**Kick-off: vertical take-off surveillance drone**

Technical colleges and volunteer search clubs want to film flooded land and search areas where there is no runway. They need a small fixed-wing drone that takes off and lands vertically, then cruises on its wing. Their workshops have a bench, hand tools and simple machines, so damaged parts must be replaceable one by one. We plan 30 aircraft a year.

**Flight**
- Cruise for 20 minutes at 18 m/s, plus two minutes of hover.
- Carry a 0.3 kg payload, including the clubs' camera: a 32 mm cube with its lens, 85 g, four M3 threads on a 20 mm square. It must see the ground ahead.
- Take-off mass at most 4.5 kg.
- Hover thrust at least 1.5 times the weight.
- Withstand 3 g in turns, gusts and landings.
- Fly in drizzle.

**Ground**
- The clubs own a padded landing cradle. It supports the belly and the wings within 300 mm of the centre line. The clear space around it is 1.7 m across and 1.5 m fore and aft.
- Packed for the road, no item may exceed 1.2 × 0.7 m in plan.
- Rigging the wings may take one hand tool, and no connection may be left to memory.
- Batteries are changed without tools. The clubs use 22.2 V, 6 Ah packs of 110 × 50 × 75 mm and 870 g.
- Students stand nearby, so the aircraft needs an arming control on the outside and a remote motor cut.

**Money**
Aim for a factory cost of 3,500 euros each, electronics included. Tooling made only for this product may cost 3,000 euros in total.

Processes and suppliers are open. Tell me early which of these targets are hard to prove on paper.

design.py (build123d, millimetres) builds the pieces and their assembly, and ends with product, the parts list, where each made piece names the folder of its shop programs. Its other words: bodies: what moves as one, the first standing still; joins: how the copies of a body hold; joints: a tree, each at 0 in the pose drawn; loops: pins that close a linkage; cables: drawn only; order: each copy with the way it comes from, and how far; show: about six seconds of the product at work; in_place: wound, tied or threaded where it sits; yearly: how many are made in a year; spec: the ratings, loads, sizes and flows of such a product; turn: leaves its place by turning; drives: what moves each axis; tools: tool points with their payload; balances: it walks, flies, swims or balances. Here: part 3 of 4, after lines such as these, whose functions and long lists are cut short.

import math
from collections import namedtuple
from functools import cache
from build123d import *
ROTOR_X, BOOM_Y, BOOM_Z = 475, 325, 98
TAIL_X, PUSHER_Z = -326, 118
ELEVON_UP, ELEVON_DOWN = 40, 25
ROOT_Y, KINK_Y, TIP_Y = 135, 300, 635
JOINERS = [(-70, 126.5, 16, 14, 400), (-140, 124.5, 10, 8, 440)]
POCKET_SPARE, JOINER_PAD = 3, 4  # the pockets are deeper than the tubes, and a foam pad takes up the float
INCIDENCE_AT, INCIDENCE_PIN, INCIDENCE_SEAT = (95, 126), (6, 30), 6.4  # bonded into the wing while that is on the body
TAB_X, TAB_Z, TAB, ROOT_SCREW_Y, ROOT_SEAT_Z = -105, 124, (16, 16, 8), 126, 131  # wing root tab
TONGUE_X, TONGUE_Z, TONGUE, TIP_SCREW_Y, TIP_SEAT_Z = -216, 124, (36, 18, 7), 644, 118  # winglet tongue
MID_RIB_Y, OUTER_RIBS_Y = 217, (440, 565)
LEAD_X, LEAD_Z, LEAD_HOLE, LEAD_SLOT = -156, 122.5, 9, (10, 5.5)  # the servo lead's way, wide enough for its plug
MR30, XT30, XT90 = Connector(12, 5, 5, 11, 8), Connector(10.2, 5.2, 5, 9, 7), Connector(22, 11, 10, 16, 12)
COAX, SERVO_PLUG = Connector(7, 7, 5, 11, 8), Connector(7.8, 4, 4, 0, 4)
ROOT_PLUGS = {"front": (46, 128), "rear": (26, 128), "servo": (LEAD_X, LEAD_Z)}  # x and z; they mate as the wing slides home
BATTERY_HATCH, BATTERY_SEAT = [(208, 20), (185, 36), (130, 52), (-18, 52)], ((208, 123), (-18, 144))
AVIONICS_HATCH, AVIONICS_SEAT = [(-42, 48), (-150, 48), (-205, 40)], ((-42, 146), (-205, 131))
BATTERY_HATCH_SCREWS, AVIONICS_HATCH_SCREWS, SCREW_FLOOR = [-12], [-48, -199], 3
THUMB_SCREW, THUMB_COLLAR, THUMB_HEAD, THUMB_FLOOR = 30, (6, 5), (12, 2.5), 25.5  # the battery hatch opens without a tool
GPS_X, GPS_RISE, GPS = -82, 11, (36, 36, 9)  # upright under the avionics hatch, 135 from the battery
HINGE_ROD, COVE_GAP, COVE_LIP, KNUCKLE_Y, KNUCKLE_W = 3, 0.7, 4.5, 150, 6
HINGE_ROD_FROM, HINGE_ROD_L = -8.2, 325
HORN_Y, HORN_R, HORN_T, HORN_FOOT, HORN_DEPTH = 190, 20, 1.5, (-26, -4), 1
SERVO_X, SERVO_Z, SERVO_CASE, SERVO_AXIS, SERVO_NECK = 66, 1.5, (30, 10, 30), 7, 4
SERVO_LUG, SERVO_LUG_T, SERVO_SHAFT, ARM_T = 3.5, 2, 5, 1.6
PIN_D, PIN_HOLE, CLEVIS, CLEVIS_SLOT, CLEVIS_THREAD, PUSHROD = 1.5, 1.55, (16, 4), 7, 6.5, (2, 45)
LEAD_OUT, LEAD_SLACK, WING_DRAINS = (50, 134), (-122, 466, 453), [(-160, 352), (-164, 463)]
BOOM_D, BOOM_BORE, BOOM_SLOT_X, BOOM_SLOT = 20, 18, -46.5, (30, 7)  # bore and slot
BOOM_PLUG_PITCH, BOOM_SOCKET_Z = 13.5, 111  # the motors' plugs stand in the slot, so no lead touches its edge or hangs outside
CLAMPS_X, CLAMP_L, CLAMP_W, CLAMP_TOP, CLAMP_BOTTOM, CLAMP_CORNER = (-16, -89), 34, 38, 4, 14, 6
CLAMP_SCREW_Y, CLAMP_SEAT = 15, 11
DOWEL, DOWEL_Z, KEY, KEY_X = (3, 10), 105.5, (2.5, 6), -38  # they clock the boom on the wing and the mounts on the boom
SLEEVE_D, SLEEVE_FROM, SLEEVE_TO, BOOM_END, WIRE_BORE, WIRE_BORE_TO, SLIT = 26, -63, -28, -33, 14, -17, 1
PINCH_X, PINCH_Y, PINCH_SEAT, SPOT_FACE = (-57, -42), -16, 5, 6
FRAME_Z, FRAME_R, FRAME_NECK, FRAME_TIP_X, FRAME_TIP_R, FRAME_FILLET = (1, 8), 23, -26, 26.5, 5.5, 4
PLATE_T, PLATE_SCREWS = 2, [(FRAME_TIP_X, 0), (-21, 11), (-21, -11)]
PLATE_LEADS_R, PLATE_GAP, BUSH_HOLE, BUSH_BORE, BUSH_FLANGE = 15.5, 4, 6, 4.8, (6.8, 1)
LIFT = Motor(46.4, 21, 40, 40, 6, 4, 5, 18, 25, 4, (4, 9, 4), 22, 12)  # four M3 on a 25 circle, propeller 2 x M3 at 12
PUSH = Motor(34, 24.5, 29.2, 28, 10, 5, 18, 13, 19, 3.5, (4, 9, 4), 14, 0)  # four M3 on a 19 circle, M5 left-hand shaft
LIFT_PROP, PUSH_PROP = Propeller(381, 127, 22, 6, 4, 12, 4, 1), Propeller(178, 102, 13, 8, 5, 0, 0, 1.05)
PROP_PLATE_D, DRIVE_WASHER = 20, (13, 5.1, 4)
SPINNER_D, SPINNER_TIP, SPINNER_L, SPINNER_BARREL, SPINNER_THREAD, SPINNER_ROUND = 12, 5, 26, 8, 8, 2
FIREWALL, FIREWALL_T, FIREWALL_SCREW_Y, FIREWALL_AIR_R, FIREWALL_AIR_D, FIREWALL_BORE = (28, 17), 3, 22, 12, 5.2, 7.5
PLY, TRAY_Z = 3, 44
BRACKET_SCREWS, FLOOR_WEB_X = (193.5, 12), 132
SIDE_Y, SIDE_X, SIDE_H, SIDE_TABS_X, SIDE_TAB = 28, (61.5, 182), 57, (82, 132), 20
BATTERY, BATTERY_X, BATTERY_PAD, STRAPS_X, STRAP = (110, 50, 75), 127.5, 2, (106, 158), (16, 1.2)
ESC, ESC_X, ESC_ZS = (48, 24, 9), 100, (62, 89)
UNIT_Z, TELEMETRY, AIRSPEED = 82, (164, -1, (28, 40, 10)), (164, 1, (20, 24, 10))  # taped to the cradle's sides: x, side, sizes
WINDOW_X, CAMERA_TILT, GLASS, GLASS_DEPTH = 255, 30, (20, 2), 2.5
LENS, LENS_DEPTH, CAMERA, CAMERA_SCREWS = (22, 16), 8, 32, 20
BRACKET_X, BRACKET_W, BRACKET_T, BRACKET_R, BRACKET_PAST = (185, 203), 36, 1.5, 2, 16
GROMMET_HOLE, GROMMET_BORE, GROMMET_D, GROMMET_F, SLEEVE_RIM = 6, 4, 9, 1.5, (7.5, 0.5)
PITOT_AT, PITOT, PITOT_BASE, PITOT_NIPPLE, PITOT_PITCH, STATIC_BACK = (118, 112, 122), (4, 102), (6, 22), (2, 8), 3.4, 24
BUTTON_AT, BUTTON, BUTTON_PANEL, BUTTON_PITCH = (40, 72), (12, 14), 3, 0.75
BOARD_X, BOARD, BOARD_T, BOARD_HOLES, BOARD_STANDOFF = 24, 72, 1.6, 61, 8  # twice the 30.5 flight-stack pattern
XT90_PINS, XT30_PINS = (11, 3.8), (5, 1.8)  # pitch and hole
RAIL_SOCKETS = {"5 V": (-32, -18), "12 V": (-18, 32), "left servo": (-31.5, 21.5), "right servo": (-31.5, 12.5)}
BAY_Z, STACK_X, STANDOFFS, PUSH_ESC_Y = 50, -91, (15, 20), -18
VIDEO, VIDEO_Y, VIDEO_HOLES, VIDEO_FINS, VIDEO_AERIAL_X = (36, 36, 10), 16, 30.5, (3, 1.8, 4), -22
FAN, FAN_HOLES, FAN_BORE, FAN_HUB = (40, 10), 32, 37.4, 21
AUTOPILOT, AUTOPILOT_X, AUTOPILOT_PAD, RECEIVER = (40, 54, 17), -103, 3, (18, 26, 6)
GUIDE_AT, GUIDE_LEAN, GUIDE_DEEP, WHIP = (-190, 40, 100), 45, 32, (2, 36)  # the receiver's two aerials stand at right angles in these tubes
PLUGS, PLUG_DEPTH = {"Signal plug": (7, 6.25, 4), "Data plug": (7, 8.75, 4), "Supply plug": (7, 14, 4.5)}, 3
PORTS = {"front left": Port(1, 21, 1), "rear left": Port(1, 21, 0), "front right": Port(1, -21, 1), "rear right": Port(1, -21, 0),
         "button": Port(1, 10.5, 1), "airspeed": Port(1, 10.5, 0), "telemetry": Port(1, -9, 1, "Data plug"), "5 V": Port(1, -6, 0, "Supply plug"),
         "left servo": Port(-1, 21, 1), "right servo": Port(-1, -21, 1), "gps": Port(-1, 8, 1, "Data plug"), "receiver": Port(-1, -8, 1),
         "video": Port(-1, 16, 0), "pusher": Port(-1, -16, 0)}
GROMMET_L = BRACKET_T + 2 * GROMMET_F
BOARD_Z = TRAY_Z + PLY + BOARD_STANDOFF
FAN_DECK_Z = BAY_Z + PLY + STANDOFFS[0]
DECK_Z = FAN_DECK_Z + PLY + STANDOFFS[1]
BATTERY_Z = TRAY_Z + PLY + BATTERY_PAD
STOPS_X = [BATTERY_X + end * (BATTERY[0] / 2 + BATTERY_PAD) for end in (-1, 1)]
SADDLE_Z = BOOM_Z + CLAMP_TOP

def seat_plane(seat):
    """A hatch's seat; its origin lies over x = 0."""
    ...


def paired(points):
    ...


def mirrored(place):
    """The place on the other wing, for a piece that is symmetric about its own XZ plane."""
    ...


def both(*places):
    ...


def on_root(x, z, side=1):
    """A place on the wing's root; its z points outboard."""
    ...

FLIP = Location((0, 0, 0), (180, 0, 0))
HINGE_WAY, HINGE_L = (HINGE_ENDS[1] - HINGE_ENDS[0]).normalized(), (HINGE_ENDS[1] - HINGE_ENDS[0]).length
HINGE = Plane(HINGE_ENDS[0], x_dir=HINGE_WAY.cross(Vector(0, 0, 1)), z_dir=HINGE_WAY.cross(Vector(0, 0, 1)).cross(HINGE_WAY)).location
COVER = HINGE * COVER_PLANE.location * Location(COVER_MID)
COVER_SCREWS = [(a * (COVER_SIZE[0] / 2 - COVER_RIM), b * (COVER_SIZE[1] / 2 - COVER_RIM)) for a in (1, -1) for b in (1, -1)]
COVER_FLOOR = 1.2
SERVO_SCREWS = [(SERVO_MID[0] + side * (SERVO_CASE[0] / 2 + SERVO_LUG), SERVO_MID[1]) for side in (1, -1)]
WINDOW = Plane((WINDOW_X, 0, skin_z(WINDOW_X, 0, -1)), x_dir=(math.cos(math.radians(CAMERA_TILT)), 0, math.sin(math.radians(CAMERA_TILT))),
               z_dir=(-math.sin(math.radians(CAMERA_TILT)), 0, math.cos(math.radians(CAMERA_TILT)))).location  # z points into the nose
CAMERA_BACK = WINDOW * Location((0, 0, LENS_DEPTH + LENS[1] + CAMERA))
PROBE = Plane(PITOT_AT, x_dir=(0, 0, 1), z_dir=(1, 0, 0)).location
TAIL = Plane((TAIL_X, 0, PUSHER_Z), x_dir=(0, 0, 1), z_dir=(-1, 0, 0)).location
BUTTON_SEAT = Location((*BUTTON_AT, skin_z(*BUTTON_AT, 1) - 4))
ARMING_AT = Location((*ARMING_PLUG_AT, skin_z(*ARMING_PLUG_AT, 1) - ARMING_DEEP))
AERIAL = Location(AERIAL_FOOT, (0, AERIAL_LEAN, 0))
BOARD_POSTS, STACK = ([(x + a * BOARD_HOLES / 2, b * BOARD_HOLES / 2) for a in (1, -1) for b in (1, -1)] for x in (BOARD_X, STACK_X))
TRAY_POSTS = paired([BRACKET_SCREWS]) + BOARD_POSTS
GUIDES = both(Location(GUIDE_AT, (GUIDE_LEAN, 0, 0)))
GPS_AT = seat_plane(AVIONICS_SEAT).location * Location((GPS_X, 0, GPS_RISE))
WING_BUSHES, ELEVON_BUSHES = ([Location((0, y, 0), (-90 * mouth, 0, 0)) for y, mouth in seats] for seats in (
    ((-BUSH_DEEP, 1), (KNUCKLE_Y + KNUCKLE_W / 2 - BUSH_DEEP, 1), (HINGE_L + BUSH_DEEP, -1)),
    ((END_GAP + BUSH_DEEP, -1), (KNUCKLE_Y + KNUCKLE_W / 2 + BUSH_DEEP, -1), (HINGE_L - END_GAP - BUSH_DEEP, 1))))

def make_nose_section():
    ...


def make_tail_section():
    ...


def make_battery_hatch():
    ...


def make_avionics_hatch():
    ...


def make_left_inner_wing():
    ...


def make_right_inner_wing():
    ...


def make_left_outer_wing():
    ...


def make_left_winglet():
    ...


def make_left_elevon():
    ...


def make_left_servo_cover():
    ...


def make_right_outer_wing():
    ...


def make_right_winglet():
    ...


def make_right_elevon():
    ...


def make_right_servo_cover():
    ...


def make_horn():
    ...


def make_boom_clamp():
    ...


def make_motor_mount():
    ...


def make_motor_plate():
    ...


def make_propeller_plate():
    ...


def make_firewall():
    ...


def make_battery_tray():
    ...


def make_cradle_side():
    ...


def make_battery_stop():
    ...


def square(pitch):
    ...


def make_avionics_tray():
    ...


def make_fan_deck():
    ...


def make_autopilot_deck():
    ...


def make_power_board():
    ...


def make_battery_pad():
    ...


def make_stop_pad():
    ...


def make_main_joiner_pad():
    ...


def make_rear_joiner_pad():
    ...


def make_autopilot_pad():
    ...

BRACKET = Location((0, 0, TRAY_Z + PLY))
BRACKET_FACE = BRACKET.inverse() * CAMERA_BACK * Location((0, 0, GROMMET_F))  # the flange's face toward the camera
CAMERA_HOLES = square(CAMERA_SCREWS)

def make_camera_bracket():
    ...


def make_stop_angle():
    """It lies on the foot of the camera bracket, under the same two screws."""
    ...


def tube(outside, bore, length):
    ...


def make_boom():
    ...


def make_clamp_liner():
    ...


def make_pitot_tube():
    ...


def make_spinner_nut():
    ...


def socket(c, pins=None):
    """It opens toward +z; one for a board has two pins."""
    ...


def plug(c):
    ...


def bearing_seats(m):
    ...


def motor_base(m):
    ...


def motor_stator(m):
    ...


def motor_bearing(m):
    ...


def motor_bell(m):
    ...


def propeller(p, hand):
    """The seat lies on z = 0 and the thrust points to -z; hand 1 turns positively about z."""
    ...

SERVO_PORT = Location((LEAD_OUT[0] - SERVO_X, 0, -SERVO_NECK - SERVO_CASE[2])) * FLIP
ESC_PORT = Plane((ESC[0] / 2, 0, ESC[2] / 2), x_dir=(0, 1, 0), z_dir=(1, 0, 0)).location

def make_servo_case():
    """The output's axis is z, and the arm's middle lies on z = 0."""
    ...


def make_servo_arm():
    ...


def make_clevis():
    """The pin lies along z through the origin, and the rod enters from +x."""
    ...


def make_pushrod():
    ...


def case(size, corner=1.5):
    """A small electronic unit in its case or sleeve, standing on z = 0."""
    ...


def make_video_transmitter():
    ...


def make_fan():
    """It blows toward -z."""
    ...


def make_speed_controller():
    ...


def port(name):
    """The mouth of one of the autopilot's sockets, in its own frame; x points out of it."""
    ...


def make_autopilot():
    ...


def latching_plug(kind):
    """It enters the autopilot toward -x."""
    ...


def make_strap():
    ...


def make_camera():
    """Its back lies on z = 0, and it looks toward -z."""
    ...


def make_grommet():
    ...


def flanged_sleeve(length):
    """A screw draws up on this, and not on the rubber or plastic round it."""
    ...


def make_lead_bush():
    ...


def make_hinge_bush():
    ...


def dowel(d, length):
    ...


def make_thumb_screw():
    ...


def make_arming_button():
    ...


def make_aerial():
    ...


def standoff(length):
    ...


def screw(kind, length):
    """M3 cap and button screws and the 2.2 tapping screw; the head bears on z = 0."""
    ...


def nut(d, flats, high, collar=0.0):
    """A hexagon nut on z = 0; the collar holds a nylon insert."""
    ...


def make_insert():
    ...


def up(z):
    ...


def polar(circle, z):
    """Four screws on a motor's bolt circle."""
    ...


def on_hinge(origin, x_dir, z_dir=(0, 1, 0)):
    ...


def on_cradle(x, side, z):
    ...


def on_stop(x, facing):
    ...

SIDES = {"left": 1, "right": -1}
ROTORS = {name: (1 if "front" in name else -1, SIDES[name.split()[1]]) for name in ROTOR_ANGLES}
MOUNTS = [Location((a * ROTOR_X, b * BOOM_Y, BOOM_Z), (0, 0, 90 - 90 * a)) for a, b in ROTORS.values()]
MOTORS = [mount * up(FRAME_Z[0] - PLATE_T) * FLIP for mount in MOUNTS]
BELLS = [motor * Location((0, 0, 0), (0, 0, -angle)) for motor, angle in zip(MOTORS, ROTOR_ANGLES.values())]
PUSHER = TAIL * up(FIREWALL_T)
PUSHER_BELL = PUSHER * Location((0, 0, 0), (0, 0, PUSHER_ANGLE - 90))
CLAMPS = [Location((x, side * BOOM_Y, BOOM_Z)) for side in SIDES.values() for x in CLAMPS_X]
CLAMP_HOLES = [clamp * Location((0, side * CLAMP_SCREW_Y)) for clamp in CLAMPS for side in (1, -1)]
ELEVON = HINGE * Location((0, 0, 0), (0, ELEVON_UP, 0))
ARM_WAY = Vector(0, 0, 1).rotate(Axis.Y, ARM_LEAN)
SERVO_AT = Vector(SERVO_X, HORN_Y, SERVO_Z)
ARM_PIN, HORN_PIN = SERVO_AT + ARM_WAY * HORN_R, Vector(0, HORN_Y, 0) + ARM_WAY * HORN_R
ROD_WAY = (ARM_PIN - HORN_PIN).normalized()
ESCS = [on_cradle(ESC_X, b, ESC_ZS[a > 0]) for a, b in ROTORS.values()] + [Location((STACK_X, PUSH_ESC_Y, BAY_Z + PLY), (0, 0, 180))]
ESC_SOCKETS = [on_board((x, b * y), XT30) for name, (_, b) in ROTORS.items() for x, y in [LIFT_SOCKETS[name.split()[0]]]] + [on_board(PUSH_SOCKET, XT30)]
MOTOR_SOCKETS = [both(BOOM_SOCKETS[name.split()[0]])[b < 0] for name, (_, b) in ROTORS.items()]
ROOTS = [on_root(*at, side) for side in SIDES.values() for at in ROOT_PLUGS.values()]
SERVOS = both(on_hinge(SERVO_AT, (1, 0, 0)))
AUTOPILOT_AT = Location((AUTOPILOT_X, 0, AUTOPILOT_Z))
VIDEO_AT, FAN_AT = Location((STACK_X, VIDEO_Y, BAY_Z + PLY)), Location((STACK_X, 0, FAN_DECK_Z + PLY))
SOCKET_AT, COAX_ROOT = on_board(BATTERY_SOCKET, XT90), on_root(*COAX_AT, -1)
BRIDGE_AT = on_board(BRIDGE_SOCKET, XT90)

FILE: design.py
PORTS_OF = {kind: [name for name, at in PORTS.items() if at.plug == kind] for kind in PLUGS}
HATCH_SCREWS = [seat_plane(seat).location * Location((x, 0)) for seat, xs in ((BATTERY_SEAT, BATTERY_HATCH_SCREWS), (AVIONICS_SEAT, AVIONICS_HATCH_SCREWS)) for x in xs]
FIREWALL_SCREWS = [TAIL * Location((0, side * FIREWALL_SCREW_Y)) for side in (1, -1)]

if __name__ == "__main__":
    here, insert, clevis = Location(), make_insert(), make_clevis()
    mount, plate, clamp, boom, horn, esc = make_motor_mount(), make_motor_plate(), make_boom_clamp(), make_boom(), make_horn(), make_speed_controller()
    base, stator, bell, bearing = motor_base(LIFT), motor_stator(LIFT), motor_bell(LIFT), motor_bearing(LIFT)
    clockwise, anticlockwise, propeller_plate = propeller(LIFT_PROP, 1), propeller(LIFT_PROP, -1), make_propeller_plate()
    servo_case, servo_arm, cradle_side, strap, grommet = make_servo_case(), make_servo_arm(), make_cradle_side(), make_strap(), make_grommet()
    liner, hinge_bush, stop_pad = make_clamp_liner(), make_hinge_bush(), make_stop_pad()
    joiners = [tube(d, bore, 2 * half) for _, _, d, bore, half in JOINERS]
    joiner_places = [Location((x, half, z), (90, 0, 0)) for x, z, _, _, half in JOINERS]
    assembly = Compound(children=[
        here * make_nose_section(),  # Nose section-1
        here * make_tail_section(),  # Tail section-1
        here * make_battery_hatch(),  # Battery hatch-1
        here * make_avionics_hatch(),  # Avionics hatch-1
        *[at * insert for at in HATCH_SCREWS],  # Hatch insert
        *[at * up(SCREW_FLOOR) * screw("ISO4762", 8) for at in HATCH_SCREWS[1:]],  # Hatch screw
        HATCH_SCREWS[0] * up(THUMB_FLOOR) * make_thumb_screw(),  # Thumb screw-1
        here * make_left_inner_wing(),  # Left inner wing-1
        here * make_right_inner_wing(),  # Right inner wing-1
        here * make_left_outer_wing(),  # Left outer wing-1
        here * make_right_outer_wing(),  # Right outer wing-1
        here * make_left_winglet(),  # Left winglet-1
        here * make_right_winglet(),  # Right winglet-1
        joiner_places[0] * joiners[0],  # Main joiner-1
        joiner_places[1] * joiners[1],  # Rear joiner-1
        *[at * make_main_joiner_pad() for at in both(joiner_places[0] * up(-POCKET_SPARE))],  # Main joiner pad
        *[at * make_rear_joiner_pad() for at in both(joiner_places[1] * up(-POCKET_SPARE))],  # Rear joiner pad
        *[on_root(*INCIDENCE_AT, side) * up(-INCIDENCE_PIN[1] / 2) * dowel(*INCIDENCE_PIN) for side in SIDES.values()],  # Incidence pin
        *[at * socket(MR30) for at in ROOTS],  # Root socket
        *[at * plug(MR30) for at in ROOTS],  # Root plug
        COAX_ROOT * socket(COAX),  # Coax socket-1
        COAX_ROOT * plug(COAX),  # Coax plug-1
        *[at * insert for at in both(Location((TAB_X, ROOT_SCREW_Y, TAB_Z + TAB[2] / 2)))],  # Root insert
        *[at * screw("ISO4762", 8) for at in both(Location((TAB_X, ROOT_SCREW_Y, ROOT_SEAT_Z)))],  # Root screw
        *[at * insert for at in both(Location((TONGUE_X, TIP_SCREW_Y, TONGUE_Z - TONGUE[2] / 2)) * FLIP)],  # Winglet insert
        *[at * screw("ISO7380", 8) for at in both(Location((TONGUE_X, TIP_SCREW_Y, TIP_SEAT_Z)) * FLIP)],  # Winglet screw
        AERIAL * make_aerial(),  # Aerial-1
        ELEVON * make_left_elevon(),  # Left elevon-1
        mirrored(ELEVON) * make_right_elevon(),  # Right elevon-1
        *[at * horn for at in both(ELEVON * Location((0, HORN_Y)))],  # Horn
        *[at * tube(HINGE_ROD, 0, HINGE_ROD_L) for at in both(on_hinge((0, HINGE_ROD_FROM, 0), (1, 0, 0)))],  # Hinge rod
        *[at * hinge_bush for at in both(*[HINGE * seat for seat in WING_BUSHES], *[ELEVON * seat for seat in ELEVON_BUSHES])],  # Hinge bush
        *[at * servo_case for at in SERVOS],  # Servo case
        *[at * SERVO_PORT * plug(SERVO_PLUG) for at in SERVOS],  # Servo plug
        *[at * servo_arm for at in both(on_hinge(SERVO_AT, ARM_WAY))],  # Servo arm
        *[at * screw("TAPPING", 6.5) for at in both(*[HINGE * Location((*p, SERVO_Z + SERVO_LUG_T / 2)) for p in SERVO_SCREWS])],  # Servo screw
        here * make_left_servo_cover(),  # Left servo cover-1
        here * make_right_servo_cover(),  # Right servo cover-1
        *[at * screw("TAPPING", 6.5) for at in both(*[COVER * Location((*p, COVER_FLOOR)) for p in COVER_SCREWS])],  # Cover screw
        *[at * make_pushrod() for at in both(on_hinge((ARM_PIN + HORN_PIN + ROD_WAY * PUSHROD[1]) / 2, (0, 1, 0), ROD_WAY))],  # Pushrod
        *[at * clevis for at in both(on_hinge(ARM_PIN, -ROD_WAY), on_hinge(HORN_PIN, ROD_WAY))],  # Clevis
        *[at * nut(PUSHROD[0], 4, 1.6) for at in both(*[on_hinge(pin + ahead * CLEVIS[0], (0, 1, 0), ahead) for pin, ahead in ((ARM_PIN, -ROD_WAY), (HORN_PIN, ROD_WAY))])],  # Lock nut
        *[at * tube(PIN_D, 0, CLEVIS[1]) for at in both(*[on_hinge(pin, ROD_WAY) * up(-CLEVIS[1] / 2) for pin in (ARM_PIN, HORN_PIN)])],  # Clevis pin
        *[Location((0, side * BOOM_Y, BOOM_Z)) * boom for side in SIDES.values()],  # Boom
        *[at * clamp for at in CLAMPS],  # Boom clamp
        *[at * up(SADDLE_Z - BOOM_Z) * FLIP * insert for at in CLAMP_HOLES],  # Clamp insert
        *[at * liner for at in CLAMPS],  # Clamp liner
        *[at * up(-CLAMP_SEAT) * FLIP * flanged_sleeve(CLAMP_SEAT + CLAMP_TOP) for at in CLAMP_HOLES],  # Clamp sleeve
        *[at * up(-CLAMP_SEAT - SLEEVE_RIM[1]) * FLIP * screw("ISO4762", 20) for at in CLAMP_HOLES],  # Clamp screw
        *[at * dowel(*DOWEL) for at in both(Location((CLAMPS_X[0], BOOM_Y, DOWEL_Z)))],  # Boom dowel
        *[at * mount for at in (MOUNTS[0], MOUNTS[3])],  # Front motor mount
        *[at * mount for at in (MOUNTS[1], MOUNTS[2])],  # Rear motor mount
        *[at * Location((KEY_X, 0, SLEEVE_D / 2 - KEY[1])) * dowel(*KEY) for at in MOUNTS],  # Mount key
        *[at * Location((x, PINCH_Y, PINCH_SEAT)) * screw("ISO4762", 10) for at in MOUNTS for x in PINCH_X],  # Pinch screw
        *[at * up(FRAME_Z[0] - PLATE_T) * plate for at in MOUNTS],  # Motor plate
        *[at * Location((*p, FRAME_Z[0] - PLATE_T)) * FLIP * screw("ISO7380", 8) for at in MOUNTS for p in PLATE_SCREWS],  # Plate screw
        *[at * Location((0, PLATE_LEADS_R, FRAME_Z[0])) * make_lead_bush() for at in MOUNTS],  # Lead bush
        *[at * socket(MR30) for at in MOTOR_SOCKETS],  # Motor socket
        *[at * plug(MR30) for at in MOTOR_SOCKETS],  # Motor coupling
        *[at * base for at in MOTORS],  # Lift motor base
        *[at * stator for at in MOTORS],  # Lift motor stator
        *[at * up(z) * bearing for at in MOTORS for z in bearing_seats(LIFT)],  # Lift motor bearing
        *[at * bell for at in BELLS],  # Lift motor bell
        *[at * hole * screw("ISO7380", 6) for at in MOUNTS for hole in polar(LIFT.circle, FRAME_Z[0])],  # Lift motor screw
        *[at * up(LIFT.h) * anticlockwise for at in BELLS[1::2]],  # Anticlockwise propeller
        *[at * up(LIFT.h) * clockwise for at in BELLS[0::2]],  # Clockwise propeller
        *[at * up(LIFT.h + LIFT_PROP.thick) * propeller_plate for at in BELLS],  # Propeller plate
        *[at * Location((0, side * LIFT.prop_holes / 2, LIFT.h + LIFT_PROP.thick + PLATE_T)) * screw("ISO7380", 12) for at in BELLS for side in (1, -1)],  # Propeller screw
        TAIL * make_firewall(),  # Firewall-1
        *[at * insert for at in FIREWALL_SCREWS],  # Firewall insert
        *[at * up(FIREWALL_T) * screw("ISO7380", 8) for at in FIREWALL_SCREWS],  # Firewall screw
        PUSHER * motor_base(PUSH),  # Pusher motor base-1
        PUSHER * motor_stator(PUSH),  # Pusher motor stator-1
        *[PUSHER * up(z) * bearing for z in bearing_seats(PUSH)],  # Pusher motor bearing
        PUSHER_BELL * motor_bell(PUSH),  # Pusher motor bell-1
        *[TAIL * hole * FLIP * screw("ISO7380", 6) for hole in polar(PUSH.circle, 0)],  # Pusher motor screw
        PUSHER_BELL * up(PUSH.h) * tube(*DRIVE_WASHER),  # Drive washer-1
        PUSHER_BELL * up(PUSH.h + DRIVE_WASHER[2]) * propeller(PUSH_PROP, -1),  # Pusher propeller-1
        PUSHER_BELL * up(PUSH.h + DRIVE_WASHER[2] + PUSH_PROP.thick) * make_spinner_nut(),  # Spinner nut-1
        up(TRAY_Z) * make_battery_tray(),  # Battery tray-1
        *[Location((0, y, TRAY_Z + PLY), (90, 0, 0)) * cradle_side for y in (SIDE_Y + PLY, -SIDE_Y)],  # Cradle side
        Plane.YZ.offset(STOPS_X[0] - PLY).location * Location((0, TRAY_Z + PLY)) * make_battery_stop(),  # Battery stop-1
        BRACKET * up(BRACKET_T) * make_stop_angle(),  # Stop angle-1
        *[on_stop(x, facing) * stop_pad for x, facing in zip(STOPS_X, (1, -1))],  # Stop pad
        *[Location((x, y, z)) * insert for z, posts in ((TRAY_Z, TRAY_POSTS), (BAY_Z, STACK)) for x, y in posts],  # Tray insert
        *[Location((x, y, TRAY_Z + PLY + 2 * BRACKET_T)) * screw("ISO7380", 10) for x, y in paired([BRACKET_SCREWS])],  # Bracket screw
        Location((BATTERY_X, 0, TRAY_Z + PLY)) * make_battery_pad(),  # Battery pad-1
        Location((BATTERY_X, 0, BATTERY_Z)) * case(BATTERY, 3),  # Battery-1
        *[Location((x, 0, TRAY_Z)) * strap for x in STRAPS_X],  # Battery strap
        *[Location((x, y, TRAY_Z + PLY)) * standoff(BOARD_STANDOFF) for x, y in BOARD_POSTS],  # Board standoff
        Location((BOARD_X, 0, BOARD_Z)) * make_power_board(),  # Power board-1
        *[Location((x, y, BOARD_Z + BOARD_T)) * screw("ISO7380", 6) for x, y in BOARD_POSTS],  # Board screw
        SOCKET_AT * socket(XT90, XT90_PINS),  # Battery socket-1
        SOCKET_AT * plug(XT90),  # Battery plug-1
        BRIDGE_AT * socket(XT90, XT90_PINS),  # Bridge socket-1
        BRIDGE_AT * plug(XT90),  # Bridge plug-1
        ARMING_AT * socket(XT90),  # Arming socket-1
        ARMING_AT * plug(XT90),  # Arming plug-1
        *[at * socket(XT30, XT30_PINS) for at in ESC_SOCKETS],  # Controller socket
        *[at * plug(XT30) for at in ESC_SOCKETS],  # Controller plug
        *[at * esc for at in ESCS],  # Speed controller
        *[at * ESC_PORT * plug(MR30) for at in ESCS],  # Motor plug
        on_cradle(*TELEMETRY[:2], UNIT_Z) * case(TELEMETRY[2]),  # Telemetry radio-1
        on_cradle(*AIRSPEED[:2], UNIT_Z) * case(AIRSPEED[2]),  # Airspeed sensor-1
        GPS_AT * case(GPS, 4),  # Satellite receiver-1
        BUTTON_SEAT * make_arming_button(),  # Arming button-1
        BUTTON_SEAT * up(-BUTTON_PANEL) * FLIP * nut(BUTTON[0], 14, 2),  # Button nut-1
        PROBE * make_pitot_tube(),  # Pitot tube-1
        WINDOW * up(GLASS_DEPTH) * tube(GLASS[0], 0, GLASS[1]),  # Camera window-1
        BRACKET * make_camera_bracket(),  # Camera bracket-1
        *[BRACKET * BRACKET_FACE * Location((*at, BRACKET_T)) * grommet for at in CAMERA_HOLES],  # Camera grommet
        CAMERA_BACK * make_camera(),  # Camera-1
        *[CAMERA_BACK * Location((*at, GROMMET_L)) * flanged_sleeve(GROMMET_L) for at in CAMERA_HOLES],  # Grommet sleeve
        *[CAMERA_BACK * Location((*at, GROMMET_L + SLEEVE_RIM[1])) * screw("ISO7380", 8) for at in CAMERA_HOLES],  # Camera screw
        Location((STACK_X, 0, BAY_Z)) * make_avionics_tray(),  # Avionics tray-1
        VIDEO_AT * make_video_transmitter(),  # Video transmitter-1
        *[VIDEO_AT * Location((*at, -PLY)) * FLIP * screw("ISO7380", 8) for at in square(VIDEO_HOLES)],  # Transmitter screw
        *[Location((x, y, BAY_Z + PLY)) * standoff(STANDOFFS[0]) for x, y in STACK],  # Lower standoff
        FAN_AT * up(-PLY) * make_fan_deck(),  # Fan deck-1
        FAN_AT * make_fan(),  # Fan-1
        *[FAN_AT * Location((*at, -PLY)) * FLIP * screw("ISO7380", 20) for at in square(FAN_HOLES)],  # Fan screw
        *[FAN_AT * Location((*at, FAN[1])) * nut(3, 5.5, 2.4, 1.6) for at in square(FAN_HOLES)],  # Fan nut
        *[Location((x, y, FAN_DECK_Z + PLY)) * standoff(STANDOFFS[1]) for x, y in STACK],  # Upper standoff
        Location((STACK_X, 0, DECK_Z)) * make_autopilot_deck(),  # Autopilot deck-1
        *[Location((x, y, DECK_Z + PLY)) * screw("ISO7380", 8) for x, y in STACK],  # Deck screw
        AUTOPILOT_AT * up(-AUTOPILOT_PAD) * make_autopilot_pad(),  # Autopilot pad-1
        AUTOPILOT_AT * make_autopilot(),  # Autopilot-1
        AUTOPILOT_AT * up(AUTOPILOT[2]) * case(RECEIVER),  # Receiver-1
        *[at * up(-GUIDE_DEEP) * dowel(*WHIP) for at in GUIDES],  # Receiver aerial
        *[AUTOPILOT_AT * port(name) * latching_plug("Signal plug") for name in PORTS_OF["Signal plug"]],  # Signal plug
        *[AUTOPILOT_AT * port(name) * latching_plug("Data plug") for name in PORTS_OF["Data plug"]],  # Data plug
        AUTOPILOT_AT * port("5 V") * latching_plug("Supply plug"),  # Supply plug-1
    ])


# ================================================================ harness
def xyz(vector):
    return [round(v, 3) for v in Vector(vector)]


def spot(place, *point):
    return (place * Location(point)).position


def way(place, *direction):
    return xyz(spot(place, *direction) - place.position)


def leads(d, finishes, *corners):
    """Leads side by side along straight runs between the corners, bent round each."""
    points = [Vector(p) for p in corners]
    runs = [b - a for a, b in zip(points, points[1:])]
    bends = [math.radians(a.get_angle(b)) for a, b in zip(runs, runs[1:])]
    reach = [0, *(math.tan(bend / 2) for bend in bends), 0]
    fits = [(run.length - 0.5) / (a + b) for run, a, b in zip(runs, reach, reach[1:])]
    side = Plane(z_dir=runs[0], origin=(0, 0, 0)).x_dir
    stations = [(points[0], runs[0].normalized(), side)]
    for k, bend in enumerate(bends):
        heading, turn = runs[k].normalized(), Axis((0, 0, 0), runs[k].cross(runs[k + 1]))
        radius = min(fits[k], fits[k + 1], 4.5 * d)
        spoke = heading.cross(turn.direction) * radius
        centre = points[k + 1] - heading * radius * reach[k + 1] - spoke
        for part in (0, 0.5, 1) if bend > 1 else (0, 1):
            angle = math.degrees(bend) * part
            stations.append((centre + spoke.rotate(turn, angle), heading.rotate(turn, angle), side.rotate(turn, angle)))
        side = stations[-1][2]
    stations.append((points[-1], runs[-1].normalized(), side))
    apart = 0.6 * d if len(finishes) > 1 else 0
    return [{"d": d, "finish": finish, "through": [["frame", xyz(at + side.rotate(Axis((0, 0, 0), heading), 360 * n / len(finishes)) * apart), xyz(heading)] for at, heading, side in stations]}
            for n, finish in enumerate(finishes)]


RED, BLACK, SIGNAL = "red rubber", "black rubber", "grey rubber"
BOARD_TOP = BOARD_Z + BOARD_T


def plug_end(name, out=0):
    return spot(AUTOPILOT_AT * port(name), PLUGS[PORTS[name].plug][0] - PLUG_DEPTH + out, 0, 0)


def behind_plug(place, c, out=0, aside=0):
    return spot(place, aside, 0, c.plug + out)


def behind_socket(place, c, out=0, aside=0):
    return spot(place, aside, 0, -c.socket - out)


def unit_face(unit, x=0, z=0):
    """A point on the edge of a unit on the cradle: x and z in halves of its size."""
    at, side, size = unit
    return Vector(at + x * size[0] / 2, side * (SIDE_Y + PLY + size[2] / 2), UNIT_Z + z * size[1] / 2)


def rail(name, out=0, aside=0):
    """The mouth of one of the board's small sockets, and the way out of it."""
    x, y = RAIL_SOCKETS[name]
    step = {"12 V": Vector(aside, 4 + out, 2.5), "5 V": Vector(-4 - out, aside, 2.5)}.get(name, Vector(0, aside, 7 + out))
    return Vector(BOARD_X + x, y, BOARD_TOP) + step


POLES = ((1, RED), (-1, BLACK))

def lift_leads(name, mount, esc, feed, coupling):
    """From the board to the controller, on to the root, through the wing, and the motor's own leads along the boom."""
    a, b = ROTORS[name]
    root, outlet, rear = on_root(*ROOT_PLUGS[name.split()[0]], b), esc * ESC_PORT, spot(esc, -ESC[0] / 2, 0, ESC[2] / 2)
    turn, x = behind_plug(outlet, MR30, 9), BOOM_SLOT_X + 2.8 * a
    phases = leads(2, [BLACK] * 3, behind_plug(outlet, MR30), turn, turn + Vector(0, 21 * b, 5), behind_socket(root, MR30, 16), behind_socket(root, MR30))
    phases += leads(2, [BLACK] * 3, behind_plug(root, MR30), behind_plug(root, MR30, 14), (x, b * (KINK_Y - 18), 126.5), (x, b * (BOOM_Y - CLAMP_SCREW_Y - 2), 127),
                    behind_socket(coupling, MR30, 10), behind_socket(coupling, MR30))
    slack = [Vector(a * (ROTOR_X - 90 - 25 * k), b * BOOM_Y + 5.5 * (-1) ** k, BOOM_Z) for k in range(11, -1, -1)]
    tails = ((-62, 0, 0), (-48, 0, 0), (-36, 0, 3.5), (-16, 0, 3.5), (-10, 0, 19), (0, PLATE_LEADS_R, 19), (0, PLATE_LEADS_R, FRAME_Z[0] - PLATE_T - LIFT.deep - 0.8))
    foot = behind_plug(coupling, MR30, 8)
    phases += leads(2, [BLACK] * 3, behind_plug(coupling, MR30), foot, foot + Vector(40 * a, 0, 0), *slack, *[spot(mount, *at) for at in tails])
    supply = []
    for pole, finish in POLES:
        start, top = rear + Vector(0, 0, 3 * pole), behind_plug(feed, XT30, (26 if a > 0 else 17) + 1.5 * pole, pole * XT30_PINS[0] / 2)
        rise = [] if a > 0 else [(top.X, b * 44, top.Z)]
        supply += leads(2.5, [finish], start, start + Vector(-10, 0, 0), *rise, top, behind_plug(feed, XT30, 0, pole * XT30_PINS[0] / 2))
    start = rear + Vector(0, 0, 8)
    return phases + supply + leads(1.5, [SIGNAL], start, start + Vector(-5, 0, 0), (60, b * 52, start.Z + 6), plug_end(name, 30), plug_end(name))


def battery_leads():
    """They rise from the pack in a loop, which gives the plug room to come out."""
    x, top = BATTERY_X - BATTERY[0] / 2 + 12, BATTERY_Z + BATTERY[2]
    return [lead for pole, finish in POLES for y in [pole * XT90_PINS[0] / 2] for end in [behind_plug(SOCKET_AT, XT90, 0, y)] for lead in
            leads(4.5, [finish], (x, y, top), (x, y, top + 18), (end.X, y, top + 18), end)]


def arming_leads():
    """From the board to the arming socket and back, both on the battery's plus side."""
    return [lead for pole in (1, -1) for aside in [pole * XT90_PINS[0] / 2] for z in [119 + 3 * pole]
            for start, end in [(behind_plug(BRIDGE_AT, XT90, 0, aside), behind_socket(ARMING_AT, XT90, 0, aside))]
            for lead in leads(4.5, [RED], start, (start.X, start.Y, z), (end.X, end.Y, z), end)]


def pusher_leads():
    esc, outlet, z = ESCS[4], ESCS[4] * ESC_PORT, PUSHER_Z - FIREWALL_AIR_R
    supply = [lead for pole, finish in POLES for y in [pole * XT30_PINS[0] / 2] for start in [spot(esc, -ESC[0] / 2, -y, ESC[2] / 2)] for lead in leads(
        2.5, [finish], start, start + Vector(20, 0, 0), (-20, y, 88), behind_plug(ESC_SOCKETS[4], XT30, 16, y), behind_plug(ESC_SOCKETS[4], XT30, 0, y))]
    flank = spot(esc, 10, ESC[1] / 2, ESC[2] / 2)
    return (supply + leads(2, [BLACK] * 3, behind_plug(outlet, MR30), behind_plug(outlet, MR30, 14), (-290, 0, z), (TAIL_X - FIREWALL_T - PUSH.deep - 0.8, 0, z))
            + leads(1.5, [SIGNAL], flank, flank + Vector(0, -14, 0), (-140, -38, 85), plug_end("pusher", 16), plug_end("pusher")))


def servo_leads(name, side):
    flip = lambda p: Vector(p.X, side * p.Y, p.Z)
    out, (ahead, far, near), root, name = spot(HINGE, *LEAD_OUT, SERVO_Z), LEAD_SLACK, on_root(*ROOT_PLUGS["servo"], side), name + " servo"
    corners = [behind_plug(SERVOS[0] * SERVO_PORT, SERVO_PLUG), out, Vector(ahead, far, out.Z), Vector(ahead, near, out.Z),
               Vector(LEAD_X - 4, near, out.Z), Vector(LEAD_X, KINK_Y + 15, LEAD_Z)]
    return [*leads(1, [RED] * 3, *map(flip, corners), behind_plug(root, MR30)),
            *leads(1.2, [RED, BLACK], behind_socket(root, MR30, 0, 2), behind_socket(root, MR30, 36, 2), (-135, side * 56, 100), (-20, side * 44, 84), rail(name, 16), rail(name)),
            *leads(1, [SIGNAL], behind_socket(root, MR30, 0, -3.5), behind_socket(root, MR30, 60, -3.5), plug_end(name, 24), plug_end(name))]


def signal_leads():
    def aft(start, name, z):
        return leads(1.5, [SIGNAL], start, (start.X, start.Y, z), (10, start.Y, z), plug_end(name, 30), plug_end(name))

    def into_transmitter(x, out=0):
        return spot(VIDEO_AT, x, VIDEO[1] / 2 + out, 3)

    gps, button, foot = spot(GPS_AT, -GPS[0] / 2, 8, GPS[2] / 2), spot(BUTTON_SEAT, 0, 0, -BUTTON[1]), AERIAL.position
    camera, radio, fan = spot(CAMERA_BACK, 0, CAMERA / 2, -CAMERA / 2), unit_face(TELEMETRY, 0.5, 1), spot(VIDEO_AT, VIDEO[0] / 2, -8, 3)
    receiver = lambda x, y: spot(AUTOPILOT_AT, x, y, AUTOPILOT[2] + RECEIVER[2] / 2)
    return [
        *aft(unit_face(TELEMETRY, -0.5, 1), "telemetry", 111), *aft(unit_face(AIRSPEED, z=1), "airspeed", 111),
        *leads(2, [BLACK], gps, gps + Vector(-75, 0, -10), plug_end("gps", 50), plug_end("gps")),
        *leads(1.5, [SIGNAL], button, button + Vector(0, 0, -10), (0, 20, 120), plug_end("button", 30), plug_end("button")),
        *leads(1.5, [SIGNAL], receiver(-RECEIVER[0] / 2, 2), receiver(-31, 2), plug_end("receiver", 7), plug_end("receiver")),
        *[lead for side, guide in zip(SIDES.values(), GUIDES) for lead in leads(
            1.2, [SIGNAL], receiver(0, side * RECEIVER[1] / 2), receiver(0, side * 34), spot(guide, 0, 0, 14), spot(guide, 0, 0, WHIP[1] - GUIDE_DEEP))],
        *leads(1.2, [BLACK], radio, radio + Vector(0, 0, 14), behind_socket(COAX_ROOT, COAX, 16), behind_socket(COAX_ROOT, COAX)),
        *leads(1.2, [BLACK], behind_plug(COAX_ROOT, COAX), behind_plug(COAX_ROOT, COAX, 12), (20, -MID_RIB_Y, 126), (foot.X - 3.5, foot.Y + 12, foot.Z - 6), spot(AERIAL, 0, 0, -7), foot),
        *[lead for hose in (1, -1) for start, end in [(spot(PROBE, hose * PITOT_PITCH / 2, 0, -PITOT_NIPPLE[1]), unit_face(AIRSPEED, 1, 0.3 * hose))] for lead in leads(
            3, ["clear"], start, start + Vector(-11, 0, 0), start + Vector(-11, -26, 0), end + Vector(14, 22, 4), end + Vector(14, 0, 0), end)],
        *leads(2, [BLACK], camera, camera + Vector(0, 9, 0), (165, 46, 105), (-20, 50, 100), into_transmitter(10, 14), into_transmitter(10)),
        *leads(1.2, [RED, BLACK], rail("12 V", 0, -2), rail("12 V", 16, -2), into_transmitter(0, 18), into_transmitter(0)),
        *leads(1.2, [RED, BLACK], rail("12 V", 0, 2), rail("12 V", 20, 2), (60, 58, 108), (165, 46, 110), camera + Vector(0, 10, 6), camera + Vector(0, 0, 6)),
        *leads(1.5, [SIGNAL], into_transmitter(-10), into_transmitter(-10, 12), (-140, 38, 85), plug_end("video", 16), plug_end("video")),
        *leads(1, [RED, BLACK], fan, fan + Vector(24, 0, 0), spot(FAN_AT, FAN[0] / 2 + 22, 8, FAN[1] / 2), spot(FAN_AT, FAN[0] / 2, 8, FAN[1] / 2)),
        *leads(1.2, [RED, BLACK], rail("5 V"), rail("5 V", 10), plug_end("5 V", 32), plug_end("5 V")),
    ]


# ================================================================ product
def copies(name, *numbers):
    return [f"{name}-{n}" for n in numbers]


def made(material, finish, *names):
    return {name: {"folder": name.lower().replace(" ", "_"), "material": material, "finish": finish} for name in names}


def standard(part, *names, finish="blackened steel"):
    return {name: {"bought": part, "finish": finish} for name in names}


def unit(name, grams, finish="black plastic", material="electronics", **more):
    return {"bought": name, "grams": grams, "finish": finish, "material": material, **more}


def thread(start, end, d=3, pitch=0.5, male=False):
    return {"male": male, "d": d, "pitch": pitch, "from": xyz(start), "to": xyz(end)}


def motor_pieces(title, name, m, finish, grams, bell_threads):
    feet = [thread(at.position, at.position + Vector(0, 0, m.deep)) for at in polar(m.circle, 0)]
    return {f"{title} base": unit(name, grams[0], "black anodised", "aluminium 7075", threads=feet),
            f"{title} stator": unit(name, grams[1], "copper", "copper on silicon steel"),
            f"{title} bearing": unit(name, grams[2], "steel", "bearing steel"),
            f"{title} bell": unit(name, grams[3], finish, "aluminium and steel", threads=bell_threads)}


def put(names, direction=(0, 0, 1), travel=30):
    return {"put": [names] if isinstance(names, str) else names, "from": xyz(direction), "travel": travel}


def lead_in(names, *path):
    return {"put": [names] if isinstance(names, str) else names, "path": [xyz(move) for move in path]}


def motor_copies(title, n):
    return [f"{title} base-{n}", f"{title} stator-{n}", *copies(f"{title} bearing", 2 * n - 1, 2 * n), f"{title} bell-{n}"]


def propeller_copy(n):
    return f"{'Clockwise' if n % 2 else 'Anticlockwise'} propeller-{(n + 1) // 2}"


def group(name, *steps):
    return {"group": name, "steps": list(steps)}


def hinge_bushes(n):
    """The three in the wing, and the three in the elevon."""
    return copies("Hinge bush", *range(6 * n - 5, 6 * n - 2)), copies("Hinge bush", *range(6 * n - 2, 6 * n + 1))


def wing_steps(n, name, side):
    title, hand = name.title(), (lambda v: Vector(v[0], side * v[1], v[2]))
    along, normal, aft, lid = hand(way(HINGE, 0, 1, 0)), hand(way(HINGE, 0, 0, 1)), hand(way(HINGE, -1, 0, 0)), hand(way(COVER, 0, 0, 1))
    pair, four, rod = (2 * n - 1, 2 * n), range(4 * n - 3, 4 * n + 1), hand(way(HINGE, *ROD_WAY))
    (fixed, moving), sockets = hinge_bushes(n), [f"Motor socket-{k}" for k, (_, b) in enumerate(ROTORS.values(), 1) if b == side]
    return [
        group(f"{name} elevon", put(f"{title} elevon-1"), put(f"Horn-{n}", hand(way(ELEVON, 0, 0, 1))),
              put(moving[0], -along), lead_in(moving[1], along * -5.2, hand(way(ELEVON, 20, 0, 0))), put(moving[2], along)),
        group(f"{name} pushrod", put(f"Pushrod-{n}"), put(f"Lock nut-{pair[0]}", rod), put(f"Lock nut-{pair[1]}", -rod),
              put(f"Clevis-{pair[0]}", rod), put(f"Clevis-{pair[1]}", -rod)),
        group(f"{name} servo", put([f"Servo case-{n}", f"Servo arm-{n}"]), put(f"Servo plug-{n}", -along)),
        group(f"{name} wing",
              put(f"{title} outer wing-1"), put([*copies("Clamp insert", *four), f"Winglet insert-{n}", f"Boom dowel-{n}", *sockets], (0, 0, -1)),
              lead_in(fixed[:2], along * 20, aft * 30), lead_in(fixed[2], along * -20, aft * 30),
              put([f"Main joiner pad-{n}", f"Rear joiner pad-{n}"], (0, -side, 0), 160),
              put(f"{title} inner wing-1", (0, -side, 0)), put(f"Root insert-{n}"), *[put("Aerial-1", way(AERIAL, 0, 0, 1))] * (side < 0),
              put([*copies("Root plug", *range(3 * n - 2, 3 * n + 1)), f"Incidence pin-{n}", *["Coax plug-1"] * (side < 0)], (0, -side, 0)),
              lead_in(f"@{name} elevon", aft * 2.9, normal * 60), put(f"Hinge rod-{n}", along, HINGE_ROD_L + 10),
              put(f"@{name} servo", normal, 50), put(copies("Servo screw", *pair), normal),
              put(f"{title} servo cover-1", lid), put(copies("Cover screw", *four), lid),
              put(f"@{name} pushrod", normal), put(copies("Clevis pin", *pair), along, 20),
              put(f"{title} winglet-1", (0, side, 0)), put(f"Winglet screw-{n}", (0, 0, -1))),
        put(f"@{name} wing", (0, side, 0), 330), put(f"Root screw-{n}", travel=50),
    ]


def boom_steps(n, name, side):
    """A motor's plug goes ahead of it, through the mount and along the boom to the slot; the plate then takes its leads in by the gap."""
    groups, steps, down, four = [], [put(f"Boom-{n}")], (0, 0, -1), range(4 * n - 3, 4 * n + 1)
    for k, (rotor, (a, b)) in enumerate(ROTORS.items(), 1):
        if b == side:
            drop, run = BOOM_SOCKET_Z - BOOM_Z - (MR30.plug - MR30.depth + 0.3) / 2, a * ROTOR_X - MOTOR_SOCKETS[k - 1].position.X
            groups += [group(f"{rotor} mount", put(MOUNT_COPIES[k - 1]), put(f"Mount key-{k}"))]
            steps += [put(f"@{rotor} mount", (a, 0, 0), 40), put(copies("Pinch screw", 2 * k - 1, 2 * k)),
                      lead_in(f"Motor coupling-{k}", (0, 0, -drop), (run, 0, 0), (0, 0, -30)),
                      put(f"Motor plate-{k}", down), put(copies("Plate screw", 3 * k - 2, 3 * k - 1, 3 * k), down), put(f"Lead bush-{k}"),
                      put(motor_copies("Lift motor", k), down), put(copies("Lift motor screw", *range(4 * k - 3, 4 * k + 1)))]
    clamps = [step for k in (2 * n - 1, 2 * n) for step in (
        group(f"clamp {k}", put(f"Boom clamp-{k}"), put(f"Clamp liner-{k}"), put(copies("Clamp sleeve", 2 * k - 1, 2 * k), down)), put(f"@clamp {k}", down, 100))]
    return [*groups, group(f"{name} boom", *steps), put(f"@{name} boom", down, 130), *clamps, put(copies("Clamp screw", *four), down, 100)]


def autopilot_plugs(face=None, row=None):
    return [f"{kind}-{n}" for kind, names in PORTS_OF.items() for n, name in enumerate(names, 1) if face is None or (PORTS[name].face, PORTS[name].row) == (face, row)]


def elevon_joints(n, name, side):
    at = lambda p: [v * sign for v, sign in zip(xyz(spot(HINGE, *p)), (1, side, 1))]
    axis, travel = xyz((side * HINGE_WAY.X, HINGE_WAY.Y, side * HINGE_WAY.Z)), ELEVON_UP + ELEVON_DOWN
    joints = [{"name": f"{name} elevon servo", "type": "hinge", "on": "frame", "moves": f"{name} servo arm", "at": at(SERVO_AT), "axis": axis, "range": [-travel, 0]},
              {"name": f"{name} pushrod", "type": "hinge", "on": f"{name} servo arm", "moves": f"{name} pushrod", "at": at(ARM_PIN), "axis": axis, "range": [0, travel]},
              {"name": f"{name} elevon", "type": "hinge", "on": "frame", "moves": f"{name} elevon", "at": at((0, KNUCKLE_Y, 0)), "axis": axis, "range": [-travel, 0]}]
    return joints, {"between": [f"{name} pushrod", f"{name} elevon"], "at": at(HORN_PIN), "axis": axis}


def spinning(turns, pusher=0, left=0, right=0):
    """Lift rotors and pusher in turns, elevons in degrees up from neutral."""
    return {**{f"{name} rotor": a * b * 360 * turns for name, (a, b) in ROTORS.items()}, "pusher": -360 * pusher,
            "left elevon servo": left - ELEVON_UP, "right elevon servo": right - ELEVON_UP}


MOUNT_COPIES = ["Front motor mount-1", "Rear motor mount-1", "Rear motor mount-2", "Front motor mount-2"]
WINGS = [(n, name, side) for n, (name, side) in enumerate(SIDES.items(), 1)]
SKIN, CARBON = "#1f2023 plastic", "#17181a plastic"
LIFT_MOTOR, PUSH_MOTOR = "brushless outrunner motor 4006, 380 KV, shaft 4, 17 A", "brushless outrunner motor 2810, 900 KV, 6S, shaft M5 left-hand thread, 25 A"
SERVO = "wing servo 30 x 30 x 10, metal gears, plug-in lead, 6 V, 0.45 N m"
OUT, BACK = (0, 0, 160), (-1, 0, 0)

product = {
    "name": "VTOL flying-wing surveillance drone",
    "yearly": 30,
    "pieces": {
        **made("PA12", SKIN, "Nose section", "Tail section", "Battery hatch", "Avionics hatch",
               *[f"{side} {piece}" for piece in ("inner wing", "outer wing", "winglet", "elevon", "servo cover") for side in ("Left", "Right")]),
        **made("PETG", "#f2480f plastic", "Boom clamp"),
        "Front motor mount": {"folder": "motor_mount", "material": "aluminium 6061-T6", "finish": "red anodised"},
        "Rear motor mount": {"folder": "motor_mount", "material": "aluminium 6061-T6", "finish": "black anodised"},
        **made("aluminium 6061-T6", "black anodised", "Motor plate", "Propeller plate"),
        **made("aluminium 5052-H32", "aluminium", "Camera bracket", "Stop angle"),
        **made("phenolic laminate", "black plastic", "Firewall", "Horn"),
        **made("plywood", "plywood", "Battery tray", "Cradle side", "Battery stop", "Avionics tray", "Fan deck", "Autopilot deck"),
        **made("foam", "dark grey foam", "Battery pad", "Stop pad", "Autopilot pad", "Main joiner pad", "Rear joiner pad"),
        **made("FR4", "green plastic", "Power board"),
        "Boom": unit("roll-wrapped carbon fibre tube 20 x 18", 82, CARBON, "carbon fibre"),  # its slots and hole are routed in one setting by the supplier
        "Main joiner": unit("roll-wrapped carbon fibre tube 16 x 14", 58, CARBON, "carbon fibre"),
        "Rear joiner": unit("roll-wrapped carbon fibre tube 10 x 8", 39, CARBON, "carbon fibre"),
        "Hinge rod": unit("pultruded carbon fibre rod 3", 3.5, CARBON, "carbon fibre"),
        "Incidence pin": unit("pultruded carbon fibre rod 6", 1.3, CARBON, "carbon fibre"),
        "Hinge bush": unit("brass bush 3 x 4 x 4, bore 3.04", 0.18, "brass", "brass"),
        "Clamp liner": unit("self-adhesive EPDM strip 12 x 2, 40 Shore A", 0.65, "black rubber", "rubber EPDM", flexible=True),
        "Clamp sleeve": unit("flanged brass sleeve 4 x 3.2 x 15, rim 7.5", 0.7, "brass", "brass"),
        "Thumb screw": unit("knurled thumb screw with collar M3 x 30", 4.8, "blackened steel", "steel", threads=[thread((0, 0, 0), (0, 0, -THUMB_SCREW), male=True)]),
        "Spinner nut": unit("spinner nut M5 left-hand, sold with the motor", 4.2, "black anodised", "aluminium",
                            threads=[{**thread((0, 0, 0), (0, 0, SPINNER_THREAD), PUSH.shaft, 0.8), "left": True}]),
        "Pitot tube": unit("pitot-static probe 4 x 100 with two hose nipples", 5, "aluminium", "aluminium"),
        **motor_pieces("Lift motor", LIFT_MOTOR, LIFT, "black anodised", (9, 31, 1, 27),
                       [thread((0, y, LIFT.h), (0, y, LIFT.h - 4)) for y in (LIFT.prop_holes / 2, -LIFT.prop_holes / 2)]),
        **motor_pieces("Pusher motor", PUSH_MOTOR, PUSH, "#d8d0b8 paint", (6, 28, 1, 24),
                       [{**thread((0, 0, PUSH.h), (0, 0, PUSH.h + PUSH.stud), 5, 0.8, True), "left": True}]),
        "Clockwise propeller": unit("carbon propeller 15 x 5, clockwise", 21, CARBON, "carbon fibre"),
        "Anticlockwise propeller": unit("carbon propeller 15 x 5, anticlockwise", 21, CARBON, "carbon fibre"),
        "Pusher propeller": unit("propeller 7 x 4, bore 5", 5, CARBON, "glass-filled nylon"),
        "Drive washer": unit("aluminium spacer 13 x 5.1 x 4", 1.2, "black anodised", "aluminium"),
        "Servo case": unit(SERVO, 20, material="aluminium"),
        "Servo arm": unit(SERVO, 2, material="steel and nylon"),
        "Clevis": unit("clevis M2, pin 1.5", 1, "zinc steel", "steel", threads=[thread((CLEVIS[0], 0, 0), (CLEVIS[0] - CLEVIS_THREAD, 0, 0), 2, 0.4)]),
        "Battery": unit("lithium polymer battery 6S 22.2 V 6 Ah 25C, with 120 A fuse, protection board, thermistor and balance lead", 870, "#2a4fa0 plastic", "lithium polymer"),
        "Battery strap": unit("hook-and-loop strap 16 x 300", 4, "red fabric", "fabric", flexible=True),
        "Battery socket": unit("XT90 upright board connector, male, 90 A", 7, "yellow plastic", "nylon and brass"),
        "Battery plug": unit("XT90 connector, female, anti-spark, 90 A", 8, "yellow plastic", "nylon and brass"),
        "Bridge socket": unit("XT90 upright board connector, female, 90 A", 7, "yellow plastic", "nylon and brass"),  # the battery's plug can't enter it
        "Bridge plug": unit("XT90 connector, male, 90 A", 8, "yellow plastic", "nylon and brass"),
        "Arming socket": unit("XT90 panel connector, female, anti-spark, 90 A", 8, "yellow plastic", "nylon and brass"),
        "Arming plug": unit("XT90 connector, male, 90 A, its poles bridged, with a pull ribbon", 8, "red plastic", "nylon and brass"),
        "Speed controller": unit("brushless speed controller 40 A, 6S, coated, MR30 socket", 22, "dark grey plastic"),
        "Controller socket": unit("XT30 upright board connector, female, 30 A", 1, "yellow plastic", "nylon and brass"),
        "Controller plug": unit("XT30 connector, male, 30 A", 1, "yellow plastic", "nylon and brass"),
        **{name: unit("MR30 plug, three poles, 30 A", 1.5, "yellow plastic", "nylon and brass") for name in ("Motor plug", "Root plug")},
        **{name: unit("MR30 socket, three poles, 30 A", 1.5, "yellow plastic", "nylon and brass") for name in ("Motor socket", "Root socket")},
        "Motor coupling": unit("MR30 plug, three poles, 30 A, on the motor's leads", 1.5, material="nylon and brass"),
        "Coax socket": unit("push-on coaxial socket 50 ohm in a keyed housing", 1.5, material="nylon and brass"),
        "Coax plug": unit("push-on coaxial plug 50 ohm in a keyed housing", 1.5, material="nylon and brass"),
        "Servo plug": unit("keyed servo plug, three poles, 3 A", 0.4, material="nylon and brass"),
        "Signal plug": unit("JST-GH plug, four poles", 0.2, "white plastic", "nylon"),
        "Data plug": unit("JST-GH plug, six poles", 0.25, "white plastic", "nylon"),
        "Supply plug": unit("CLIK-Mate plug, six poles, pitch 2, 3 A", 0.5, "white plastic", "nylon"),
        "Fan": unit("axial fan 40 x 40 x 10, 12 V 1 W, 11 m3/h", 17, material="PBT"),
        "Autopilot": unit("autopilot 5 V 2 W with gyros, accelerometers, barometer and buzzer", 38, "#d9682a plastic"),
        "Satellite receiver": unit("GNSS receiver with compass, 5 V 0.5 W", 20),
        "Receiver": unit("diversity radio control receiver 2.4 GHz, 5 V 0.3 W", 4),
        "Receiver aerial": unit("sleeved wire aerial 2.4 GHz on a plug-in coaxial lead", 0.5, material="covered wire"),
        "Telemetry radio": unit("telemetry radio 868 MHz, 5 V 0.5 W", 15),
        "Aerial": unit("stub aerial 868 MHz", 2, material="rubber-covered wire"),
        "Video transmitter": unit("video transmitter 5.8 GHz with heat sink, fan outlet and stub aerial, 12 V 4 W", 24, "aluminium",
                                  threads=[thread((*at, 0), (*at, 5.5)) for at in square(VIDEO_HOLES)]),
        "Airspeed sensor": unit("differential pressure airspeed sensor, 5 V 0.02 W", 5),
        "Arming button": unit("lit arming button, M12 x 0.75", 4, "red plastic", threads=[thread((0, 0, 0), (0, 0, -BUTTON[1]), BUTTON[0], BUTTON_PITCH, True)]),
        "Button nut": unit("panel nut M12 x 0.75, 14 across flats", 1, "chrome", "brass", threads=[thread((0, 0, 0), (0, 0, 2), BUTTON[0], BUTTON_PITCH)]),
        "Camera": unit("day and low-light camera module 32 x 32 with lens, 12 V 2 W", 85, material="aluminium and glass",
                       threads=[thread((*at, 0), (*at, -5)) for at in CAMERA_HOLES]),
        "Lead bush": unit("split nylon cable grommet bush for a 6 mm hole", 0.05, material="nylon"),
        "Camera window": unit("optical glass disc 20 x 2", 1.6, "clear", "glass"),
        "Camera grommet": unit("rubber grommet for a 6 mm hole, 6 x 4, 1.5 mm panel", 0.23, "black rubber", "rubber", flexible=True),
        "Grommet sleeve": unit("flanged brass sleeve 4 x 3.2 x 4.5, rim 7.5", 0.3, "brass", "brass"),
        **{name: unit(f"male-female hexagon standoff M3 x {length} + 6, aluminium", grams, "aluminium", "aluminium",
                      threads=[thread((0, 0, 0), (0, 0, -6), male=True), thread((0, 0, length), (0, 0, length - 6))])
           for name, length, grams in zip(("Board standoff", "Lower standoff", "Upper standoff"), (BOARD_STANDOFF, *STANDOFFS), (0.6, 1.1, 1.4))},
        **standard("INSERT M3x5", "Hatch insert", "Root insert", "Winglet insert", "Clamp insert", "Firewall insert", "Tray insert", finish="brass"),
        **standard("ISO4762 M3x8", "Hatch screw", finish="stainless steel"),  # near the compass
        **standard("ISO4762 M3x8", "Root screw"),
        **standard("ISO4762 M3x10", "Pinch screw"),
        **standard("ISO4762 M3x20", "Clamp screw", finish="stainless steel"),
        **standard("ISO7380 M3x6", "Lift motor screw", "Pusher motor screw"),
        **standard("ISO7380 M3x6", "Board screw", finish="stainless steel"),
        **standard("ISO7380 M3x8", "Winglet screw", "Plate screw", "Deck screw", "Camera screw", "Transmitter screw", finish="stainless steel"),
        **standard("ISO7380 M3x8", "Firewall screw"),
        **standard("ISO7380 M3x10", "Bracket screw", finish="stainless steel"),
        **standard("ISO7380 M3x12", "Propeller screw"),
        **standard("ISO7380 M3x20", "Fan screw", finish="stainless steel"),
        **standard("ISO10511 M3", "Fan nut", finish="stainless steel"),
        **standard("TAPPING 2.2x6.5", "Servo screw", "Cover screw"),
        **standard("ROD M2x45", "Pushrod", finish="stainless steel"),
        **standard("ISO4032 M2", "Lock nut", finish="stainless steel"),
        **standard("ISO2338 1.5x4", "Clevis pin", finish="stainless steel"),
        **standard("ISO2338 3x10", "Boom dowel", finish="stainless steel"),
        **standard("ISO2338 2.5x6", "Mount key", finish="stainless steel"),
    },
    "bodies": {
        "frame": ["Nose section-1"],
        **{f"{name} rotor": [f"Lift motor bell-{n}", propeller_copy(n), f"Propeller plate-{n}", *copies("Propeller screw", 2 * n - 1, 2 * n)] for n, name in enumerate(ROTORS, 1)},
        "pusher": ["Pusher motor bell-1", "Drive washer-1", "Pusher propeller-1", "Spinner nut-1"],
        **{f"{name} servo arm": [f"Servo arm-{n}"] for n, name, _ in WINGS},
        **{f"{name} pushrod": [f"Pushrod-{n}", *[copy for piece in ("Clevis", "Clevis pin", "Lock nut") for copy in copies(piece, 2 * n - 1, 2 * n)]] for n, name, _ in WINGS},
        **{f"{name} elevon": [f"{name.title()} elevon-1", f"Horn-{n}", *hinge_bushes(n)[1]] for n, name, _ in WINGS},
    },
    # Screws that go into metal, and the spinner nut, are set with thread-locking compound; those of the hatches, wing roots and PETG clamps are not.
    "joins": [
        # The wing panels are bonded on the joiners, and the plugs and sockets at the root while they are mated
        ["Nose section-1", "Tail section-1", "glue"], ["Aerial-1", "Right inner wing-1", "glue"], ["Satellite receiver-1", "Avionics hatch-1", "glue"],
        *[[piece, "Nose section-1", "glue"] for piece in ("Camera window-1", "Pitot tube-1", "Arming socket-1", "Coax socket-1", *copies("Root socket", 1, 2, 4, 5))],
        *[[piece, "Tail section-1", "glue"] for piece in copies("Root socket", 3, 6) + copies("Receiver aerial", 1, 2)], ["Coax plug-1", "Right inner wing-1", "glue"],
        *[[piece, "Nose section-1", "press"] for piece in ["Hatch insert-1", *copies("Tray insert", *range(1, 7))]],
        *[[piece, "Tail section-1", "press"] for piece in copies("Hatch insert", 2, 3) + copies("Firewall insert", 1, 2) + copies("Tray insert", *range(7, 11))],
        *[join for n, name, _ in WINGS for inner, outer, elevon in [[f"{name.title()} {piece}-1" for piece in ("inner wing", "outer wing", "elevon")]] for join in (
            [inner, outer, "glue"], *[[piece, elevon, "glue"] for piece in (f"Horn-{n}", *hinge_bushes(n)[1])],
            *[[piece, outer, "glue"] for piece in (f"Boom dowel-{n}", f"Main joiner pad-{n}", f"Rear joiner pad-{n}", *hinge_bushes(n)[0])],
            *[[piece, inner, "glue"] for piece in (f"Incidence pin-{n}", *copies("Root plug", *range(3 * n - 2, 3 * n + 1)))],
            [f"Root insert-{n}", inner, "press"], [f"Servo plug-{n}", f"Servo case-{n}", "press"],
            *[[piece, outer, "press"] for piece in (f"Winglet insert-{n}", *copies("Clamp insert", *range(4 * n - 3, 4 * n + 1)))])],
        *[join for n, (mount, (_, b)) in enumerate(zip(MOUNT_COPIES, ROTORS.values()), 1) for join in (
            [mount, f"Boom-{1 if b > 0 else 2}", "clamp"], [f"Mount key-{n}", mount, "press"], [f"Lead bush-{n}", f"Motor plate-{n}", "glue"],
            [f"Motor socket-{n}", f"{'Left' if b > 0 else 'Right'} outer wing-1", "glue"], [f"Clamp liner-{n}", f"Boom clamp-{n}", "glue"])],
        *[[f"Clevis pin-{n}", f"Clevis-{n}", "press"] for n in range(1, 5)],  # the pin comes with its clevis and clips in
        *[[piece, "Battery tray-1", "glue"] for piece in ("Cradle side-1", "Cradle side-2", "Battery stop-1", "Battery pad-1")],
        *[[piece, "Cradle side-1", "glue"] for piece in ("Battery stop-1", "Speed controller-3", "Speed controller-4", "Airspeed sensor-1")],
        *[[piece, "Cradle side-2", "glue"] for piece in ("Battery stop-1", "Speed controller-1", "Speed controller-2", "Telemetry radio-1")],
        ["Stop pad-1", "Battery stop-1", "glue"], ["Stop pad-2", "Stop angle-1", "glue"], ["Speed controller-5", "Avionics tray-1", "glue"],
        ["Autopilot pad-1", "Autopilot deck-1", "glue"], ["Autopilot-1", "Autopilot pad-1", "glue"], ["Receiver-1", "Autopilot-1", "glue"],
        *[[strap, piece, "tie"] for strap in copies("Battery strap", 1, 2) for piece in ("Battery-1", "Battery tray-1")],  # closed by hook and loop
        *[[piece, "Power board-1", "solder"] for piece in ("Battery socket-1", "Bridge socket-1", *copies("Controller socket", *range(1, 6)))],
        # Plugs hold by their sprung contacts, those of the autopilot also by a latch, and come out by hand
        ["Bridge plug-1", "Bridge socket-1", "press"], ["Arming plug-1", "Arming socket-1", "press"],
        ["Battery plug-1", "Battery socket-1", "press"], ["Coax plug-1", "Coax socket-1", "press"],
        *[[f"{male}-{n}", f"{female}-{n}", "press"] for male, female, count in (
            ("Motor plug", "Speed controller", 5), ("Controller plug", "Controller socket", 5), ("Root plug", "Root socket", 6), ("Motor coupling", "Motor socket", 4))
          for n in range(1, count + 1)],
        *[[piece, "Autopilot-1", "press"] for piece in autopilot_plugs()],
        *[[grommet, "Camera bracket-1", "snap"] for grommet in copies("Camera grommet", 1, 2, 3, 4)],
    ],
